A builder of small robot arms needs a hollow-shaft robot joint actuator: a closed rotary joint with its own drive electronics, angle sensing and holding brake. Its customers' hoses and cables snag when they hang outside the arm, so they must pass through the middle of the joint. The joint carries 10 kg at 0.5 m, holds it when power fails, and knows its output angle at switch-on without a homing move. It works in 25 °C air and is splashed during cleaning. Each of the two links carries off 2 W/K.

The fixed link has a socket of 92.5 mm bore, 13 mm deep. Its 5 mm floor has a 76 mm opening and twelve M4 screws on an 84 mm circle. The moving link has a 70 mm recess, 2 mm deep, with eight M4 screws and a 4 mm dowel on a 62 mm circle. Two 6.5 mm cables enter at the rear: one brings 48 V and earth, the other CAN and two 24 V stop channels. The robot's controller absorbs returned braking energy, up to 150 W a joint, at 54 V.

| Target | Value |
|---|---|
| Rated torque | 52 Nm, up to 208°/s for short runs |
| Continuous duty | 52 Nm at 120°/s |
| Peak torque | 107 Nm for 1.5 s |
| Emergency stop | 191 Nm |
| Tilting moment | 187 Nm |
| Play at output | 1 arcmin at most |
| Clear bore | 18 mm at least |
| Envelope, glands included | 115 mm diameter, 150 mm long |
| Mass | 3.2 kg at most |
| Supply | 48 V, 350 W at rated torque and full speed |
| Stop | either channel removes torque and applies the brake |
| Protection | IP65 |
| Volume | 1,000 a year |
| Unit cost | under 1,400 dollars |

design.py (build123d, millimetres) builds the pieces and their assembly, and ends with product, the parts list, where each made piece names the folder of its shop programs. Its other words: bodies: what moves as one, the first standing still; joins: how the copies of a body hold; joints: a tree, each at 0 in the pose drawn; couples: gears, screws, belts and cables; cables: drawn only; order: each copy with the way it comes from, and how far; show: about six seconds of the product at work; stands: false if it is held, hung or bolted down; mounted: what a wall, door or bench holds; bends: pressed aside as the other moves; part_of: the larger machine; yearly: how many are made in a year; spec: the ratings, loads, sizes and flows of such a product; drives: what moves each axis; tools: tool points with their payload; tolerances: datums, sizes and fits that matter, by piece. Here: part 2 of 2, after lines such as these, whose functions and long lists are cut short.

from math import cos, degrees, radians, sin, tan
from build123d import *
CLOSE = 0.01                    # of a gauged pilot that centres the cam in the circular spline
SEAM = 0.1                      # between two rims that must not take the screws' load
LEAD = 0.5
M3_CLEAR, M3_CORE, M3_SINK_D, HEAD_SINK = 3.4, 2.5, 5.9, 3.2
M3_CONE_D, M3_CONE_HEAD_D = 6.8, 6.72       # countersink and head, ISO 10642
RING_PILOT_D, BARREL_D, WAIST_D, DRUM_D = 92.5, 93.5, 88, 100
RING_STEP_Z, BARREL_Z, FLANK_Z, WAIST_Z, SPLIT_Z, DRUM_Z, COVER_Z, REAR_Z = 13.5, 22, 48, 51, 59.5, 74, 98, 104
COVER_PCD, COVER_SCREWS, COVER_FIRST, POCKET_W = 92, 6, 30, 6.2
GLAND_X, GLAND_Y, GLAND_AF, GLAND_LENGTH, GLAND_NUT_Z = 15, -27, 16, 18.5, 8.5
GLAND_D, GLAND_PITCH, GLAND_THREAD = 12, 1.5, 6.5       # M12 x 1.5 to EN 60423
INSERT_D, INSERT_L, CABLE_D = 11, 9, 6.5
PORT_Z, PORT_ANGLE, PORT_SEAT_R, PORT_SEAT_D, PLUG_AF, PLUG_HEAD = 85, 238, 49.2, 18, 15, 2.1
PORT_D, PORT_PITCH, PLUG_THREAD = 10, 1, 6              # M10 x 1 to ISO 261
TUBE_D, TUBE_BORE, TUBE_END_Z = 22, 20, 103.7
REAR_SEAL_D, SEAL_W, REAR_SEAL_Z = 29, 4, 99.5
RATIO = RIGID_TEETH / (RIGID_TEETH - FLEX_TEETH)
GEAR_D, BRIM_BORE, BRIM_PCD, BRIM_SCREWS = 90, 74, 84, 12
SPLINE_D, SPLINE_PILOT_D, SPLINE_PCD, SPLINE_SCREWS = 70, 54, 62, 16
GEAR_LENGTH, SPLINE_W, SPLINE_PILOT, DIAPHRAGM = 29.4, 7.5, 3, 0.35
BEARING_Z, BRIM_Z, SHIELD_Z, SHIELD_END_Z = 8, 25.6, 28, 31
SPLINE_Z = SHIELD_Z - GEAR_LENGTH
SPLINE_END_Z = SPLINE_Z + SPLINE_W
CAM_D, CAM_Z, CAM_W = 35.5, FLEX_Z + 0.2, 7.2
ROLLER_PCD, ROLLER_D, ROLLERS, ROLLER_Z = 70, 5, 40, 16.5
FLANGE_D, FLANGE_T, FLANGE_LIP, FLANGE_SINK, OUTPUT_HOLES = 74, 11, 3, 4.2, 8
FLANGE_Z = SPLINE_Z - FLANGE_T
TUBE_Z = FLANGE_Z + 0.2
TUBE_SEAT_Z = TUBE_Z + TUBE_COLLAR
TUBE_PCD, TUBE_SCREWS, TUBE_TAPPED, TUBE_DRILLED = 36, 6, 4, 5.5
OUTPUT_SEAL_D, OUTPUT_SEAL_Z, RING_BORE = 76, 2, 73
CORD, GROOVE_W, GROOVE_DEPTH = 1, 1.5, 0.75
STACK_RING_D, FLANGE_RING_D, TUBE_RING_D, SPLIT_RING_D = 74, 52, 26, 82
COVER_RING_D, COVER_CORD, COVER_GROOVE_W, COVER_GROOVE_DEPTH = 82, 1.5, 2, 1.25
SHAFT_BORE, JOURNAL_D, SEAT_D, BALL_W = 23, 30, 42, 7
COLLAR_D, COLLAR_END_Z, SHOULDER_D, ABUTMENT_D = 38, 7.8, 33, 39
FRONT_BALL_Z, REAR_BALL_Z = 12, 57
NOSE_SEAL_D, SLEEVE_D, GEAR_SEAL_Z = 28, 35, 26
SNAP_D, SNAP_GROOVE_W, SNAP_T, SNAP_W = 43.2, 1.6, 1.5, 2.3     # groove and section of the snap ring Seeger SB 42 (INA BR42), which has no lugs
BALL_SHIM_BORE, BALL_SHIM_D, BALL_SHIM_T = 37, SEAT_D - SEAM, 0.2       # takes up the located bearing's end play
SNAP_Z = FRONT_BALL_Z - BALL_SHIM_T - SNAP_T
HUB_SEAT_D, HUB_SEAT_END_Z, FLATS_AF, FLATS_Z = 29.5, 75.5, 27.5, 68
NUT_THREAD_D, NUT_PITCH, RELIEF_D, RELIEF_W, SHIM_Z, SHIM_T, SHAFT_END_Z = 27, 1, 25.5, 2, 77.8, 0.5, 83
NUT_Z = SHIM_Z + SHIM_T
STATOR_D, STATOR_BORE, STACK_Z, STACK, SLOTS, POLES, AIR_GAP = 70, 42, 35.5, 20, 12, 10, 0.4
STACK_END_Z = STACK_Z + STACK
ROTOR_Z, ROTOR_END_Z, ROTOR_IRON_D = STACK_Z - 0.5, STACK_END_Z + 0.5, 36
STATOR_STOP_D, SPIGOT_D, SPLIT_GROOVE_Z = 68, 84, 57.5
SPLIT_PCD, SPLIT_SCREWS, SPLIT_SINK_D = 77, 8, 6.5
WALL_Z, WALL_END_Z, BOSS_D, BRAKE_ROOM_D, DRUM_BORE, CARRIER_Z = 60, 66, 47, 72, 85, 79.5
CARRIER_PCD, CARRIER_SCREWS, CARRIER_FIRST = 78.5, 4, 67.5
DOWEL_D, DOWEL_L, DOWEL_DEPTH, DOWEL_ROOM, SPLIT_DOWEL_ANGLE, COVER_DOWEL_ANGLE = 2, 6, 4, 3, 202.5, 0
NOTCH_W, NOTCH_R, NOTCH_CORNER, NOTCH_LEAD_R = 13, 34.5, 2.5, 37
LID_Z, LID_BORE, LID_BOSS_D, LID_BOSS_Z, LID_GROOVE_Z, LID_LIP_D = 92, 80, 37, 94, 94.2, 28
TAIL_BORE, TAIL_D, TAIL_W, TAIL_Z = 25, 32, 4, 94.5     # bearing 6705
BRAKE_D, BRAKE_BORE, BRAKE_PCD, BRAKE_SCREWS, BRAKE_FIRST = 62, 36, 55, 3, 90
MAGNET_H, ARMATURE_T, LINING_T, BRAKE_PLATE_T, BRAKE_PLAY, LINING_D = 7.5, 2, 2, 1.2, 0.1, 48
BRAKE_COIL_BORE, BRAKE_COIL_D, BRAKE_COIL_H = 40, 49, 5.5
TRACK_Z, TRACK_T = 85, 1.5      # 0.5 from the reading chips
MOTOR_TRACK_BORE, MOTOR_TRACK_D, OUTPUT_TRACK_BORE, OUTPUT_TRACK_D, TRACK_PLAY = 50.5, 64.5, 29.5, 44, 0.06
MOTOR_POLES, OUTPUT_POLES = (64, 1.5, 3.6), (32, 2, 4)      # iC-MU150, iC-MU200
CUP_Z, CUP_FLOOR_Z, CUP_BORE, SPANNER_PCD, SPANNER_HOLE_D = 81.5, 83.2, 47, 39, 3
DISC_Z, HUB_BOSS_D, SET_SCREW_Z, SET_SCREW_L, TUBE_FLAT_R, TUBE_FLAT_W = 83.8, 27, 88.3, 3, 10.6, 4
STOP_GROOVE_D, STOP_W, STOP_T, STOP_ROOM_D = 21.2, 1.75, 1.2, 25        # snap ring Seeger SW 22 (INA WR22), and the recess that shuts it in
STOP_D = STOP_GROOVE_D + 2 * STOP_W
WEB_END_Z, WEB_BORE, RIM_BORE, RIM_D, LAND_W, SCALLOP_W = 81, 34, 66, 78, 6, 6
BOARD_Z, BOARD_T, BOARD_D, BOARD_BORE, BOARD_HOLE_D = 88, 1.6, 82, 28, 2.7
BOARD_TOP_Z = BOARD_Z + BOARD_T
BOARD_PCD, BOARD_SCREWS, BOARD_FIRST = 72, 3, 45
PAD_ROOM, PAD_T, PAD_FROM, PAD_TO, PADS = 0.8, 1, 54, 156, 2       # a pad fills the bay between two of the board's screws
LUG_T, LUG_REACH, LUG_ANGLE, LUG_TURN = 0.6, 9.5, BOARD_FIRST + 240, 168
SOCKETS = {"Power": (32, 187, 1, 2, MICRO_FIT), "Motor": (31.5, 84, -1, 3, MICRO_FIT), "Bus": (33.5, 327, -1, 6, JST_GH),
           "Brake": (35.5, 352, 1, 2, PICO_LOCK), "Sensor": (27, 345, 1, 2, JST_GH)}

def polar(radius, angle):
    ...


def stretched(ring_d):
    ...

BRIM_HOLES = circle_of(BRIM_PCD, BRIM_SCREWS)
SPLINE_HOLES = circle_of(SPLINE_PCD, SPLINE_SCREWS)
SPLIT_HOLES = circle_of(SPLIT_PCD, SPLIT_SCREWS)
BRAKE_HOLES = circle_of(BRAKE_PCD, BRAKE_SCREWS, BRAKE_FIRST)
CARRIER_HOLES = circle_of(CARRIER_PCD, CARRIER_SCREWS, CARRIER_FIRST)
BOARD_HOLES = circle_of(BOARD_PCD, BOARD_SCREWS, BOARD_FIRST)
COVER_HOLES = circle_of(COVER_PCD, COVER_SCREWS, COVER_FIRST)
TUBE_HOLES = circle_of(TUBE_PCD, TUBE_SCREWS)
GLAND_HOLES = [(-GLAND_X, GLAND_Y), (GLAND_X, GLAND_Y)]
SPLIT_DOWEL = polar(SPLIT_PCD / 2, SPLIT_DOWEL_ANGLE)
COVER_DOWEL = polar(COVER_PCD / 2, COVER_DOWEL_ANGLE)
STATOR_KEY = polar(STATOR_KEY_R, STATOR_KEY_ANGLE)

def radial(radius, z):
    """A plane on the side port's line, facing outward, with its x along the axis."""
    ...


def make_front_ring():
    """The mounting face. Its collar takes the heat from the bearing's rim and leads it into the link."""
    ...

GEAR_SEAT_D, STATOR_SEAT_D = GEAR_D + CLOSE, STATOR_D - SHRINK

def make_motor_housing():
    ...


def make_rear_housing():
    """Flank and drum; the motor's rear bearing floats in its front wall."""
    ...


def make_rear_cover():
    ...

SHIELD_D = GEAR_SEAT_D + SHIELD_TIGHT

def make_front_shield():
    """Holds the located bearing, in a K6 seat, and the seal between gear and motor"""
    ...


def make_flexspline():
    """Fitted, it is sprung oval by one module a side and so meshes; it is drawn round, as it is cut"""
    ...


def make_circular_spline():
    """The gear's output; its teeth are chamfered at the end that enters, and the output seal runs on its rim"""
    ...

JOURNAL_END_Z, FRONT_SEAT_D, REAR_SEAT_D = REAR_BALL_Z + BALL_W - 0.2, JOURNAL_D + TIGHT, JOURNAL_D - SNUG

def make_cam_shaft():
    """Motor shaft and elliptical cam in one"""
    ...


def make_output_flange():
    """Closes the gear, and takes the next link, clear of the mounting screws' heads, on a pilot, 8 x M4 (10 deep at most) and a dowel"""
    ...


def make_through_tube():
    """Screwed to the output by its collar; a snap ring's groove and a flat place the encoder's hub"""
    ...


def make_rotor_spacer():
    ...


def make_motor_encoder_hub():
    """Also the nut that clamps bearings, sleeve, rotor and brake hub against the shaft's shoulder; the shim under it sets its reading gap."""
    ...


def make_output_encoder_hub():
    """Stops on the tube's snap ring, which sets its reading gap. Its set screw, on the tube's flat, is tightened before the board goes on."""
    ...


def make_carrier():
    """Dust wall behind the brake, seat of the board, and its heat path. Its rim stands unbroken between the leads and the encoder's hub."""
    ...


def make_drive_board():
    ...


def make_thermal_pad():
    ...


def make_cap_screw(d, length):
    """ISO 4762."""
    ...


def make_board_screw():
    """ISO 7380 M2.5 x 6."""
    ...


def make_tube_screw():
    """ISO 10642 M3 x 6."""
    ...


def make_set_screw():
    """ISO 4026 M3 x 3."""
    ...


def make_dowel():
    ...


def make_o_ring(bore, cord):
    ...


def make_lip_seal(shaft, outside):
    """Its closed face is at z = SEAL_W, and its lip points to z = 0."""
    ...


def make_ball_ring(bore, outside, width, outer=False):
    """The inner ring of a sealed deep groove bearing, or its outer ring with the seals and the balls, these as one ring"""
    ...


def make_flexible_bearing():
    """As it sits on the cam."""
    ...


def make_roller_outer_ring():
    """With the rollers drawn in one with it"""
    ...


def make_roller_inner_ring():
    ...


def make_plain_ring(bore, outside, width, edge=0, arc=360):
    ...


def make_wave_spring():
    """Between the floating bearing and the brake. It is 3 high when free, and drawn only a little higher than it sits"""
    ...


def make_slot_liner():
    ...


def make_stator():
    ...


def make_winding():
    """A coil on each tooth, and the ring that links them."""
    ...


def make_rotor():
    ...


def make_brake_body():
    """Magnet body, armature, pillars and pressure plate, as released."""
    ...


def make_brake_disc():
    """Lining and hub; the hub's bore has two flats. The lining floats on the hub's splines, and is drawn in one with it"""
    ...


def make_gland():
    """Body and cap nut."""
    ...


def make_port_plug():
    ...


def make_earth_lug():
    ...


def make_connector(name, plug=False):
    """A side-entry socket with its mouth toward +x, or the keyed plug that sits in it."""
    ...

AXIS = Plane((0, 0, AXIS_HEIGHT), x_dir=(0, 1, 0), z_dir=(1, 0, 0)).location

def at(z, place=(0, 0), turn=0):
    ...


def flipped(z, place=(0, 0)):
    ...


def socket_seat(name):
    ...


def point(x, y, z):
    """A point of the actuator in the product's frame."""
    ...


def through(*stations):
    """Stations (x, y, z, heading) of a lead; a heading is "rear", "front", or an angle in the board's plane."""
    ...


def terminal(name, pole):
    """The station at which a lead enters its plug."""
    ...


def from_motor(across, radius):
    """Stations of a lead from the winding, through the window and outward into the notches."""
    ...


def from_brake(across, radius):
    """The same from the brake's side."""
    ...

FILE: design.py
def arched(d, colour, rise, heading, end, bend=6):
    """A lead that comes up through the notches and arches over the board's edge into its plug."""
    crest = [v + run for v, run in zip(rise[-1], polar(bend, heading))]
    return {"d": d, "finish": colour + " plastic", "through": through(*rise, (*crest, rise[-1][2] + bend, heading), end)}


def from_gland(d, colour, gland, shift, end):
    """A core that leaves its cable's sheath in the gland and turns into its plug."""
    place = (GLAND_HOLES[gland][0] + shift[0], GLAND_HOLES[gland][1] + shift[1])
    return {"d": d, "finish": colour + " plastic", "through": through((*place, REAR_Z + 6, "front"), (*place, COVER_Z + 2, "front"), end)}


LUG_PLACE = polar(BOARD_PCD / 2, LUG_ANGLE)
LUG_END = (*(v + run for v, run in zip(LUG_PLACE, polar(LUG_REACH, LUG_TURN))), BOARD_TOP_Z + 1.6, LUG_TURN - 180)

if __name__ == "__main__":
    m3x8, m3x12, m3x16, m3x20, m3x35 = (make_cap_screw(3, length) for length in (8, 12, 16, 20, 35))
    board_screw, tube_screw, dowel, gland = make_board_screw(), make_tube_screw(), make_dowel(), make_gland()
    gland_insert, thermal_pad = make_plain_ring(CABLE_D, INSERT_D, INSERT_L), make_thermal_pad()
    stack_ring, gland_ring = make_o_ring(stretched(STACK_RING_D), CORD), make_o_ring(GLAND_D, CORD)
    ball_inner, ball_outer = make_ball_ring(JOURNAL_D, SEAT_D, BALL_W), make_ball_ring(JOURNAL_D, SEAT_D, BALL_W, outer=True)
    in_groove = GROOVE_DEPTH / 2
    assembly = Compound(children=[
        AXIS * make_motor_housing(),  # Motor housing-1
        AXIS * make_front_ring(),  # Front ring-1
        AXIS * make_rear_housing(),  # Rear housing-1
        AXIS * make_rear_cover(),  # Rear cover-1
        AXIS * make_front_shield(),  # Front shield-1
        AXIS * make_flexspline(),  # Flexspline-1
        AXIS * make_circular_spline(),  # Circular spline-1
        AXIS * make_cam_shaft(),  # Cam shaft-1
        AXIS * make_output_flange(),  # Output flange-1
        AXIS * make_through_tube(),  # Through tube-1
        AXIS * make_rotor_spacer(),  # Rotor spacer-1
        AXIS * make_motor_encoder_hub(),  # Motor encoder hub-1
        AXIS * make_output_encoder_hub(),  # Output encoder hub-1
        AXIS * make_carrier(),  # Carrier-1
        at(BOARD_Z) * make_drive_board(),  # Drive board-1
        *[at(BOARD_Z - (PAD_ROOM + PAD_T) / 2, turn=PAD_FROM + 360 * k / BOARD_SCREWS) * thermal_pad for k in range(PADS)],  # Thermal pad
        AXIS * make_roller_outer_ring(),  # Cross roller outer ring-1
        AXIS * make_roller_inner_ring(),  # Cross roller inner ring-1
        at(CAM_Z) * make_flexible_bearing(),  # Wave generator bearing-1
        *[at(z) * ball_inner for z in (FRONT_BALL_Z, REAR_BALL_Z)],  # Shaft bearing inner ring
        *[at(z) * ball_outer for z in (FRONT_BALL_Z, REAR_BALL_Z)],  # Shaft bearing outer ring
        at(TAIL_Z) * make_ball_ring(TAIL_BORE, TAIL_D, TAIL_W),  # Tube bearing inner ring-1
        at(TAIL_Z) * make_ball_ring(TAIL_BORE, TAIL_D, TAIL_W, outer=True),  # Tube bearing outer ring-1
        at(FRONT_BALL_Z + BALL_W) * make_plain_ring(JOURNAL_D, SLEEVE_D, ROTOR_Z - FRONT_BALL_Z - BALL_W, LEAD),  # Seal sleeve-1
        at(FRONT_BALL_Z - BALL_SHIM_T) * make_plain_ring(BALL_SHIM_BORE, BALL_SHIM_D, BALL_SHIM_T),  # Bearing shim-1
        at(SNAP_Z) * make_plain_ring(SNAP_D - 2 * SNAP_W, SNAP_D, SNAP_T, arc=335),  # Snap ring-1
        at(DISC_Z) * make_plain_ring(STOP_GROOVE_D, STOP_D, STOP_T, arc=345),  # Tube snap ring-1
        at((REAR_BALL_Z + BALL_W + WALL_END_Z) / 2) * make_wave_spring(),  # Wave spring-1
        at(SHIM_Z) * make_plain_ring(NUT_THREAD_D + SEAM, SHOULDER_D, SHIM_T),  # Encoder shim-1
        AXIS * make_slot_liner(),  # Slot liner-1
        at(STACK_Z) * make_stator(),  # Motor stator-1
        at(STACK_Z) * make_winding(),  # Motor winding-1
        at(ROTOR_Z) * make_rotor(),  # Motor rotor-1
        AXIS * make_brake_body(),  # Brake body-1
        at(WALL_END_Z + MAGNET_H - BRAKE_COIL_H) * make_plain_ring(BRAKE_COIL_BORE, BRAKE_COIL_D, BRAKE_COIL_H - 0.3),  # Brake coil-1
        AXIS * make_brake_disc(),  # Brake disc-1
        at(TRACK_Z) * make_plain_ring(MOTOR_TRACK_BORE, MOTOR_TRACK_D, TRACK_T),  # Motor encoder ring-1
        at(TRACK_Z) * make_plain_ring(OUTPUT_TRACK_BORE, OUTPUT_TRACK_D, TRACK_T),  # Output encoder ring-1
        flipped(OUTPUT_SEAL_Z + SEAL_W) * make_lip_seal(SPLINE_D, OUTPUT_SEAL_D),  # Output seal-1
        at(GEAR_SEAL_Z) * make_lip_seal(SLEEVE_D, SEAT_D),  # Gear seal-1
        at(CAM_Z) * make_lip_seal(TUBE_D, NOSE_SEAL_D),  # Shaft seal-1
        at(REAR_SEAL_Z) * make_lip_seal(TUBE_D, REAR_SEAL_D),  # Rear seal-1
        *[at(z) * stack_ring for z in (BEARING_Z + in_groove, BRIM_Z - in_groove, SHIELD_Z + in_groove, SHIELD_END_Z - in_groove)],  # Gear O-ring
        at(SPLINE_Z - in_groove) * make_o_ring(stretched(FLANGE_RING_D), CORD),  # Flange O-ring-1
        at(TUBE_SEAT_Z + in_groove) * make_o_ring(stretched(TUBE_RING_D), CORD),  # Tube O-ring-1
        at(SPLIT_GROOVE_Z) * make_o_ring(SPLIT_RING_D, CORD),  # Housing O-ring-1
        at(LID_GROOVE_Z) * make_o_ring(COVER_RING_D, COVER_CORD),  # Cover O-ring-1
        *[at(REAR_Z + in_groove, place) * gland_ring for place in GLAND_HOLES],  # Gland O-ring
        AXIS * radial(PORT_SEAT_R + in_groove, PORT_Z).location * make_o_ring(PORT_D, CORD),  # Port O-ring-1
        *[at(REAR_Z, place) * gland for place in GLAND_HOLES],  # Cable gland
        *[at(REAR_Z + GLAND_NUT_Z, place) * gland_insert for place in GLAND_HOLES],  # Gland insert
        AXIS * radial(PORT_SEAT_R, PORT_Z).location * make_port_plug(),  # Port plug-1
        *[flipped(HEAD_SINK, place) * m3x35 for place in BRIM_HOLES],  # Gear screw
        *[flipped(FLANGE_Z + FLANGE_SINK, place) * m3x20 for place in SPLINE_HOLES],  # Flange screw
        *[flipped(TUBE_Z + (M3_CONE_D - M3_CONE_HEAD_D) / 2, place) * tube_screw for place in TUBE_HOLES],  # Tube screw
        *[at(WALL_END_Z, place) * m3x16 for place in SPLIT_HOLES],  # Housing screw
        *[at(WALL_END_Z + MAGNET_H, place) * m3x12 for place in BRAKE_HOLES],  # Brake screw
        *[at(WEB_END_Z, place) * m3x8 for place in CARRIER_HOLES],  # Carrier screw
        *[at(BOARD_TOP_Z + lift, place) * board_screw for place, lift in zip(BOARD_HOLES, (0, 0, LUG_T))],  # Board screw
        *[at(REAR_Z - HEAD_SINK, place) * m3x8 for place in COVER_HOLES],  # Cover screw
        AXIS * radial(TUBE_FLAT_R + SET_SCREW_L, SET_SCREW_Z).location * make_set_screw(),  # Set screw-1
        at(STACK_END_Z - DOWEL_DEPTH, SPLIT_DOWEL) * dowel,  # Dowel-1
        at(COVER_Z - DOWEL_DEPTH, COVER_DOWEL) * dowel,  # Dowel-2
        at(STACK_END_Z - DOWEL_L, STATOR_KEY) * dowel,  # Dowel-3
        at(BOARD_TOP_Z, LUG_PLACE, LUG_TURN) * make_earth_lug(),  # Earth lug-1
        AXIS * socket_seat("Power") * make_connector("Power"),  # Power socket-1
        AXIS * socket_seat("Power") * make_connector("Power", plug=True),  # Power plug-1
        AXIS * socket_seat("Motor") * make_connector("Motor"),  # Motor socket-1
        AXIS * socket_seat("Motor") * make_connector("Motor", plug=True),  # Motor plug-1
        AXIS * socket_seat("Bus") * make_connector("Bus"),  # Bus socket-1
        AXIS * socket_seat("Bus") * make_connector("Bus", plug=True),  # Bus plug-1
        AXIS * socket_seat("Brake") * make_connector("Brake"),  # Brake socket-1
        AXIS * socket_seat("Brake") * make_connector("Brake", plug=True),  # Brake plug-1
        AXIS * socket_seat("Sensor") * make_connector("Sensor"),  # Sensor socket-1
        AXIS * socket_seat("Sensor") * make_connector("Sensor", plug=True),  # Sensor plug-1
    ])


# ---------------------------------------------------------------- product

def copies(name, count):
    return [f"{name}-{k + 1}" for k in range(count)]


def made(name, material, finish, **more):
    return {name: {"folder": name.lower().replace(" ", "_"), "material": material, "finish": finish, **more}}


def bought(what, material, finish, grams, **more):
    return {"bought": what, "material": material, "finish": finish, "grams": grams, **more}


def thread(male, d, pitch, start, end):
    return {"male": male, "d": d, "pitch": pitch, "from": list(start), "to": list(end)}


def fit(d, z, size, **more):
    """The tolerance of the round face that has this diameter at this station."""
    return {"at": [d / 2, 0, z], "size": size, **more}


def from_front(*names, travel=40):
    return {"put": list(names), "from": [-1, 0, 0], "travel": travel}


def from_rear(*names, travel=40):
    return {"put": list(names), "from": [1, 0, 0], "travel": travel}


def from_side(angle, *names, travel):
    return {"put": list(names), "from": [0, *(round(v, 4) for v in polar(1, angle))], "travel": travel}


ALUMINIUM, ALLOY_STEEL, BEARING_STEEL = "aluminium 6061-T6", "alloy steel 42CrMo4", "bearing steel 100Cr6"
BLUE, BLACK, PLATED = "#0a6496 anodised aluminium", "#202022 anodised aluminium", "#727376 nickel"
CROSS_ROLLER = "cross roller bearing 54x90x19 with two bolt circles, for size 51 hat gears, 187 Nm tilting, rim coated against rust"
STATOR = "frameless motor stator 70x20, 48 V, 4100 rpm, 0.85 Nm at 6.5 A, 1.6 Nm at 12.3 A, with keyway and NTC thermistor"
BRAKE = "spring-applied hollow-shaft brake 62x13, 1.5 Nm, air gap 0.2, 24 V 6 W, for overexcitation at 48 V"
GLAND = "EMC cable gland M12x1.5, 16 across flats, IP68"
CONNECTORS = {"Power": ("Micro-Fit+, 2 poles, 13 A", 0.8), "Motor": ("Micro-Fit+, 3 poles, 13 A", 1.1), "Bus": ("JST GH, 6 poles", 0.3),
              "Brake": ("Pico-Lock 1.5, 2 poles, 150 V", 0.15), "Sensor": ("JST GH, 2 poles", 0.15)}
ENCODER_RING = "magnetic nonius encoder ring {:g}x{:g}, {} pole pairs of {:g} mm poles, rubber-bonded ferrite on a steel back"

product = {
    "name": "Hollow-shaft strain wave actuator",
    "yearly": 1000,
    "part_of": "robot arm",
    "stands": False,
    "mounted": ["Front ring-1"],
    "pieces": {
        **made("Motor housing", ALUMINIUM, BLUE),
        **made("Front ring", ALUMINIUM, BLACK),
        **made("Rear housing", ALUMINIUM, BLUE),
        **made("Rear cover", ALUMINIUM, BLACK),
        **made("Front shield", ALUMINIUM, "aluminium"),
        **made("Flexspline", ALLOY_STEEL, "steel", flexible=True),
        **made("Circular spline", "ductile iron", "nickel"),
        **made("Cam shaft", ALLOY_STEEL, "steel",
               threads=[thread(True, NUT_THREAD_D, NUT_PITCH, (0, 0, SHAFT_END_Z), (0, 0, HUB_SEAT_END_Z + RELIEF_W))]),
        **made("Output flange", "steel C45", "blackened steel"),        # black zinc
        **made("Through tube", "stainless steel 304", "stainless steel"),
        **made("Rotor spacer", "steel C45", "steel"),
        **made("Motor encoder hub", ALUMINIUM, "aluminium",
               threads=[thread(False, NUT_THREAD_D, NUT_PITCH, (0, 0, NUT_Z), (0, 0, CUP_FLOOR_Z))]),
        **made("Output encoder hub", "stainless steel 303", "stainless steel"),
        **made("Carrier", ALUMINIUM, "aluminium"),
        **made("Drive board", "FR4", "green"),
        **made("Thermal pad", "silicone", "grey rubber"),
        "Cross roller outer ring": bought(CROSS_ROLLER, BEARING_STEEL, "steel", 300),
        "Cross roller inner ring": bought(CROSS_ROLLER, BEARING_STEEL, "steel", 180, threads=[
            thread(False, 3, 0.5, (*place, SPLINE_END_Z), (*place, SPLINE_END_Z + 7.5)) for place in SPLINE_HOLES]),
        "Wave generator bearing": bought("flexible ball bearing 35.5x49x7.2", BEARING_STEEL, "steel", 30),
        "Shaft bearing inner ring": bought("ball bearing 6806-2RS 30x42x7", BEARING_STEEL, "steel", 8),
        "Shaft bearing outer ring": bought("ball bearing 6806-2RS 30x42x7", BEARING_STEEL, "steel", 16),
        "Tube bearing inner ring": bought("ball bearing 6705-2RS 25x32x4", BEARING_STEEL, "steel", 2.5),
        "Tube bearing outer ring": bought("ball bearing 6705-2RS 25x32x4", BEARING_STEEL, "steel", 4.5),
        "Seal sleeve": bought("inner ring IR 30x35x16, hardened and ground", BEARING_STEEL, "steel", 31),
        "Snap ring": bought(f"snap ring Seeger SB 42 for bores (circlip without lugs), section {SNAP_W}x{SNAP_T}, for groove {SNAP_D}x{SNAP_GROOVE_W}",
                            "spring steel", "blackened steel", 3, flexible=True),
        "Tube snap ring": bought(f"snap ring (circlip) SW 22 for shafts, section {STOP_W}x{STOP_T}", "spring steel", "blackened steel", 1, flexible=True),
        "Wave spring": bought("wave spring for 42 mm bearings, 3 mm free, 100 N at 2 mm", "spring steel", "steel", 1.5, flexible=True),
        "Bearing shim": bought("shim ring 37x41.9x0.2, picked from 0.1 to 0.4", "spring steel", "steel", 0.5),
        "Encoder shim": bought("shim ring 27x33x0.5, picked from 0.2 to 1", "stainless steel 304", "stainless steel", 1.1),
        "Slot liner": bought("silicone sleeving 13x0.5", "silicone", "grey rubber", 0.2),
        "Motor stator": bought(STATOR, "electrical steel M270-35A", "dark grey steel", 200),
        "Motor winding": bought(STATOR, "copper", "copper", 110),
        "Motor rotor": bought("frameless motor rotor 41.2x21, 10 poles, NdFeB", "steel C45", "nickel", 95),
        "Brake body": bought(BRAKE, "mild steel S235", "zinc steel", 125),
        "Brake coil": bought(BRAKE, "copper", "copper", 20),
        "Brake disc": bought(BRAKE, "steel C45", "dark grey steel", 25),
        "Motor encoder ring": bought(ENCODER_RING.format(MOTOR_TRACK_BORE, MOTOR_TRACK_D, *MOTOR_POLES), "stainless steel 430", "dark brown plastic", 10),

        "Output encoder ring": bought(ENCODER_RING.format(OUTPUT_TRACK_BORE, OUTPUT_TRACK_D, *OUTPUT_POLES), "stainless steel 430", "dark brown plastic", 7),
        # The output seal is moulded to order
        "Output seal": bought("rotary shaft seal 70x76x4", "rubber FKM", "#f0967d rubber", 4),
        "Gear seal": bought("rotary shaft seal 35x42x4", "rubber FKM", "#f0967d rubber", 2.5),
        "Shaft seal": bought("rotary shaft seal 22x28x4", "rubber FKM", "#f0967d rubber", 1.5),
        "Rear seal": bought("rotary shaft seal 22x29x4", "rubber FKM", "#f0967d rubber", 1.7),
        "Gear O-ring": {"bought": f"ORING {STACK_RING_D}x{CORD}", "material": "rubber NBR"},
        "Flange O-ring": {"bought": f"ORING {FLANGE_RING_D}x{CORD}", "material": "rubber NBR"},
        "Tube O-ring": {"bought": f"ORING {TUBE_RING_D}x{CORD}", "material": "rubber NBR"},
        "Housing O-ring": {"bought": f"ORING {SPLIT_RING_D}x{CORD}", "material": "rubber NBR"},
        "Cover O-ring": {"bought": f"ORING {COVER_RING_D}x{COVER_CORD}", "material": "rubber NBR"},
        "Gland O-ring": {"bought": f"ORING {GLAND_D}x{CORD}", "material": "rubber NBR"},
        "Port O-ring": {"bought": f"ORING {PORT_D}x{CORD}", "material": "rubber NBR"},
        "Cable gland": bought(GLAND, "brass C360", PLATED, 17, threads=[thread(True, GLAND_D, GLAND_PITCH, (0, 0, 0), (0, 0, -GLAND_THREAD))]),
        "Gland insert": bought(GLAND, "rubber NBR", "black rubber", 0.7),
        "Port plug": bought("screw plug M10x1, low hexagon head", "brass C360", PLATED, 7,
                            threads=[thread(True, PORT_D, PORT_PITCH, (0, 0, 0), (0, 0, -PLUG_THREAD))]),
        # Every screw, and the shaft's nut, takes medium thread locker; the screws that face outside are in black zinc flake.
        # Gear and flange screws are class 12.9 at 2 Nm, the other M3 screws get 1.1 Nm, the set screw 0.12 Nm and the nut 8 Nm.
        "Gear screw": {"bought": "ISO4762 M3x35", "finish": "blackened steel"},
        "Flange screw": {"bought": "ISO4762 M3x20", "finish": "blackened steel"},
        "Tube screw": {"bought": "ISO10642 M3x6", "finish": "blackened steel"},
        "Housing screw": {"bought": "ISO4762 M3x16"},
        "Brake screw": {"bought": "ISO4762 M3x12"},
        "Carrier screw": {"bought": "ISO4762 M3x8"},
        "Board screw": {"bought": "ISO7380 M2.5x6"},
        "Cover screw": {"bought": "ISO4762 M3x8", "finish": "dark grey steel"},
        "Set screw": {"bought": "ISO4026 M3x3"},
        "Dowel": {"bought": f"ISO2338 {DOWEL_D}x{DOWEL_L}"},
        "Earth lug": bought("ring terminal M2.5 for 0.75 mm2", "copper", "tin", 0.4),
        **{f"{name} socket": bought(f"board socket {kind}", "PA6-GF30 V0", "white plastic" if name == "Sensor" else "black plastic", grams)
           for name, (kind, grams) in CONNECTORS.items()},
        **{f"{name} plug": bought(f"latching plug {kind}", "PA6 V0", "white plastic" if name == "Sensor" else "black plastic", grams)
           for name, (kind, grams) in CONNECTORS.items()},
    },
    "bodies": {
        "housing": ["Motor housing-1"],
        "output": ["Output flange-1", "Circular spline-1", "Cross roller inner ring-1", "Through tube-1", "Flange O-ring-1",
                   "Output encoder hub-1", "Output encoder ring-1", "Set screw-1", "Tube bearing inner ring-1",
                   "Tube O-ring-1", "Tube snap ring-1", *copies("Flange screw", SPLINE_SCREWS), *copies("Tube screw", TUBE_SCREWS)],
        # The wave generator bearing's outer race stays with the flexspline, and only its oval shape turns
        "rotor": ["Cam shaft-1", "Wave generator bearing-1", "Shaft seal-1", *copies("Shaft bearing inner ring", 2), "Seal sleeve-1",
                  "Motor rotor-1", "Rotor spacer-1", "Brake disc-1", "Encoder shim-1", "Motor encoder hub-1", "Motor encoder ring-1"],
    },
    "joins": [
        ["Motor stator-1", "Motor housing-1", "press"],      # shrunk in, with the housing at 150 C
        ["Front shield-1", "Motor housing-1", "press"],      # with the housing at 60 C, so that the pilot isn't scored
        ["Motor rotor-1", "Cam shaft-1", "glue"],
        ["Motor encoder ring-1", "Motor encoder hub-1", "glue"],
        ["Output encoder ring-1", "Output encoder hub-1", "glue"],
        *[[pad, "Carrier-1", "glue"] for pad in copies("Thermal pad", PADS)],       # they only cling by their tacky side
        ["Slot liner-1", "Rear housing-1", "glue"],
        ["Wave generator bearing-1", "Cam shaft-1", "glue"],
        ["Tube bearing outer ring-1", "Rear cover-1", "glue"],
        ["Shaft bearing inner ring-1", "Cam shaft-1", "press"],
        ["Seal sleeve-1", "Cam shaft-1", "press"],
        ["Output seal-1", "Front ring-1", "press"],
        ["Gear seal-1", "Front shield-1", "press"],
        ["Shaft seal-1", "Cam shaft-1", "press"],
        ["Rear seal-1", "Rear cover-1", "press"],
        ["Dowel-1", "Motor housing-1", "press"],     # m6 pins, tapped into reamed holes and shut in
        ["Dowel-2", "Rear housing-1", "press"],
        *[[f"{name} socket-1", "Drive board-1", "solder"] for name in SOCKETS],
        *[[f"{name} plug-1", f"{name} socket-1", "snap"] for name in SOCKETS],
    ],
    # The pilots and seats that centre the cam; the bearing's seat is K6 and its journal k5, to ISO 286
    "tolerances": {
        "Motor housing": {"features": [fit(GEAR_SEAT_D, BRIM_Z, "H5")]},
        "Front shield": {"features": [fit(SHIELD_D, (SHIELD_Z + SHIELD_END_Z) / 2, [0, 0.022]),
                                      fit(SEAT_D, FRONT_BALL_Z + BALL_W / 2, [-0.013, 0.003], position=0.02),
                                      {"at": [(SEAT_D + SNAP_D) / 4, 0, SNAP_Z], "place": 0.05}]},      # the flank that the snap ring bears on
        "Cam shaft": {"features": [fit(FRONT_SEAT_D, FRONT_BALL_Z + BALL_W / 2, [-0.008, 0.001])]},
        "Circular spline": {"features": [fit(SPLINE_PILOT_D - CLOSE, SPLINE_END_Z + SPLINE_PILOT / 2, "h5")]},
    },
    "joints": [
        {"name": "output", "type": "hinge", "on": "housing", "moves": "output", "at": point(0, 0, ROLLER_Z), "axis": [1, 0, 0]},
        {"name": "rotor", "type": "hinge", "on": "housing", "moves": "rotor", "at": point(0, 0, FRONT_BALL_Z + BALL_W / 2), "axis": [1, 0, 0]},
    ],
    # The bearing drives the circular spline through the flexspline, which lies between the two
    "couples": [{"follows": "rotor", "drive": "output", "ratio": RATIO, "between": ["Wave generator bearing-1", "Circular spline-1"]}],
    "bends": [["Flexspline-1", "Wave generator bearing-1"], ["Flexspline-1", "Circular spline-1"]],
    # The motor gives 0.85 and 1.6 Nm; less 0.1 Nm for the seals, and at 72%, that is 54 and 109 Nm.
    # It runs 4100 rpm free at 48 V, so it keeps the rated torque up to the gear's 3500 rpm, which is 208 deg/s; the peak holds to 100 deg/s.
    # The continuous rating is 52 Nm at 120 deg/s, in air of 25 C, between two links that shed 2 W/K each. Of its 100 W of heat, 45 leave
    #   by the front ring, 40 by the output flange and 15 by the shell: the housing reaches 60 C, the gear 65 C and the board 70 C.
    #   On links of 1 W/K they would be 15 K hotter, and the board's thermistor cuts the torque back.
    "drives": [{"joint": "output", "by": ["Motor stator-1", "Motor rotor-1"], "rated": 52, "peak": 107, "speed": 208, "brake": True}],
    "tools": [{"on": "Output flange-1", "at": point(0, 0, FLANGE_Z), "payload_kg": 10}],
    # Rails: 48 V from the robot's supply, 4.5 A continuous, 7.2 A at rated torque and full speed, and 9 A peak, by the left gland
    #   to the power socket, a 10 A fuse and 180 uF of link; 12 V, 0.3 A, from the board's step-down converter for the gate drivers;
    #   5 V, 0.2 A, for the encoders; 3.3 V, 0.1 A, for controller and CAN.
    # Braking gives back up to 25 J a stop and 100 W while a load is lowered. As with other joints on a common link, the robot's
    #   controller takes that in a shunt regulator (54 V, 150 W a joint) on the joints' side of its contactor. At 58 V the drive
    #   stops feeding back and drops the brake; the suppressor diode begins at 64 V.
    # Motor: three half bridges, 6.5 A rated and 12.3 A peak, by three 1 mm2 leads from the motor socket. The controller sums
    #   I2t for each phase, and falls back to the rated current after 2 s of peak.
    # Brake: a high-side switch lifts it with the full 48 V, 0.5 A, for 0.15 s, and then pulses it to a mean of 12 V, by two leads
    #   from the brake socket.
    # Thermistor: two leads from the sensor socket to an analogue input; a second one, on the board, cuts the current back at 80 C.
    # Encoders: both chips are on the board, each with its EEPROM, on the SPI bus.
    # Stop: the robot's stop button opens two 24 V channels, which come with CAN by the right gland to the bus socket. Either one
    #   opens the brake's coil at once, against 65 V, so that it bites in some 15 ms, and cuts off the gate drivers, whose
    #   capacitor lets the motor hold for 40 to 160 ms more.
    # The earth core ends on a lug under a board screw, which goes into the bare carrier.
    # The two outer cables run on to the robot; they are drawn only as far as the glands grip them
    "cables": [
        *[arched(1.8, colour, from_motor(across, NOTCH_LEAD_R + outward), heading, terminal("Motor", pole), 6 + 1.5 * pole)
          for colour, across, outward, heading, pole in (("red", 4, -0.4, 140, 0), ("white", 2, 0.5, 129, 1), ("black", 0, 1.4, 120, 2))],
        *[arched(0.8, "blue", from_motor(across, NOTCH_LEAD_R + outward), 268, terminal("Sensor", pole), 8)
          for across, outward, pole in ((-1.8, -1.6, 1), (-2.8, -1, 0))],
        *[arched(1, "yellow", from_brake(across, NOTCH_LEAD_R + outward), 278, terminal("Brake", pole), 4.5)
          for across, outward, pole in ((-3.4, 2.2, 0), (-4.6, 0.5, 1))],
        *[from_gland(1.7, colour, 0, polar(1.1, angle), terminal("Power", pole)) for colour, angle, pole in (("black", 200, 0), ("red", 80, 1))],
        from_gland(1.7, "green", 0, polar(1.1, 320), LUG_END),
        *[from_gland(0.8, colour, 1, polar(1.2, 300 + 60 * pole), terminal("Bus", 5 - pole))
          for pole, colour in enumerate(("white", "brown", "green", "yellow", "grey", "pink"))],
        *[{"d": CABLE_D, "finish": "black rubber", "through": through((*place, REAR_Z + 12, "front"), (*place, REAR_Z, "front"))} for place in GLAND_HOLES],
    ],
    # The hat comes over the shaft's tail, teeth first, so that the wave generator enters its mouth; the shield follows it.
    # The stator comes with its plugs on, and they pass the rear housing's window one after the other.
    # The gear is greased as it is closed. The bearing's rim gets heat-conducting paste, and the circular spline's rear face
    #   anaerobic flange sealant, which shuts off its screw holes.
    # The cables slide in the loosened glands, so that they can be plugged before the cover goes on.
    "order": [
        {"group": "shield", "steps": [
            {"put": ["Front shield-1"]},
            from_front("Shaft bearing outer ring-1", "Shaft bearing inner ring-1"),
            from_front("Bearing shim-1"),
            from_front("Snap ring-1"),
            from_rear("Gear seal-1"),
            from_front("Gear O-ring-3"),
            from_rear("Gear O-ring-4")]},
        {"group": "shaft", "steps": [
            {"put": ["Cam shaft-1"]},
            from_front("Wave generator bearing-1"),
            from_front("Shaft seal-1"),
            from_rear("Flexspline-1", travel=90),
            from_rear("@shield", travel=90),
            from_rear("Seal sleeve-1", travel=80),
            from_rear("Motor rotor-1", travel=60),
            from_rear("Rotor spacer-1")]},
        {"group": "output bearing", "steps": [
            {"put": ["Cross roller outer ring-1", "Cross roller inner ring-1"]},
            from_front("Gear O-ring-1"),
            from_rear("Gear O-ring-2")]},
        {"group": "flange", "steps": [
            {"put": ["Output flange-1"]},
            from_front("Tube O-ring-1"),
            from_rear("Flange O-ring-1")]},
        {"group": "drum", "steps": [
            {"put": ["Rear housing-1"]},
            from_front("Housing O-ring-1"),
            from_rear("Slot liner-1"),
            from_rear("Dowel-2")]},
        {"group": "motor encoder", "steps": [{"put": ["Motor encoder hub-1"]}, from_rear("Motor encoder ring-1")]},
        {"group": "output encoder", "steps": [
            {"put": ["Output encoder hub-1"]},
            from_rear("Output encoder ring-1"),
            from_side(PORT_ANGLE, "Set screw-1", travel=15)]},
        {"group": "board", "steps": [{"put": ["Drive board-1"]}, from_rear(*[f"{name} socket-1" for name in SOCKETS])]},
        {"group": "cover", "steps": [
            {"put": ["Rear cover-1"]},
            from_front("Tube bearing outer ring-1", "Tube bearing inner ring-1"),
            from_rear("Rear seal-1"),
            from_front("Cover O-ring-1"),
            from_rear(*copies("Gland O-ring", 2)),
            from_rear("Cable gland-1", "Gland insert-1"),
            from_rear("Cable gland-2", "Gland insert-2")]},
        {"put": ["Motor housing-1"]},
        from_rear("Dowel-1", "Dowel-3"),
        from_rear("Motor stator-1", "Motor winding-1"),
        from_front("@shaft", travel=80),
        from_rear("Shaft bearing outer ring-2", "Shaft bearing inner ring-2", travel=60),
        from_rear("@drum", travel=60),
        from_rear(*copies("Housing screw", SPLIT_SCREWS), travel=60),
        from_front("@output bearing"),
        from_front("Circular spline-1"),
        from_front("Front ring-1"),
        from_front("Output seal-1"),
        from_front("@flange"),
        from_front(*copies("Flange screw", SPLINE_SCREWS)),
        from_front(*copies("Gear screw", BRIM_SCREWS), travel=60),
        from_front("Through tube-1", travel=125),
        from_front(*copies("Tube screw", TUBE_SCREWS)),
        from_rear("Wave spring-1", travel=50),
        from_rear("Brake body-1", "Brake coil-1", "Brake disc-1", travel=50),
        from_rear(*copies("Brake screw", BRAKE_SCREWS), travel=50),
        from_rear("Carrier-1"),
        from_rear(*copies("Carrier screw", CARRIER_SCREWS)),
        from_rear("Encoder shim-1"),
        from_rear("@motor encoder"),
        from_rear("Tube snap ring-1"),
        from_rear("@output encoder"),
        from_rear(*copies("Thermal pad", PADS)),
        from_rear("@board"),
        from_rear("Earth lug-1"),
        from_rear(*copies("Board screw", BOARD_SCREWS)),
        *[{"put": [f"{name} plug-1"], "path": [[0, *(round(v, 3) for v in polar(family["inside"] + 0.2, angle + 90 * way))], [25, 0, 0]]}
          for name, (_, angle, way, _, family) in SOCKETS.items()],
        from_rear("@cover"),
        from_rear(*copies("Cover screw", COVER_SCREWS)),
        from_side(PORT_ANGLE, "Port O-ring-1", travel=20),
        from_side(PORT_ANGLE, "Port plug-1", travel=20),
    ],
    "show": [{"move": {"output": 180}, "seconds": 2}, {"move": {"output": -90}, "seconds": 2.5}, {"move": {"output": 0}, "seconds": 1.5}],
    "spec": {
        "size": [REAR_Z + GLAND_LENGTH - FLANGE_Z, DRUM_D, DRUM_D],
        "grams": 2800,
        "volts": 48, "watts": 350, "ip": 65,        # the watts at rated torque and full speed
        "mates": [["Front ring-1", f"PCD {BRIM_PCD}"], ["Output flange-1", f"PCD {SPLINE_PCD}"]],
        "loads": [{"joint": "output", "newton_metres": 191},        # emergency stop
                  {"on": "Output flange-1", "newtons": 1870, "way": [0, 0, -1], "at": point(0, 0, ROLLER_Z - 100)}],       # 187 Nm of tilt
    },
}
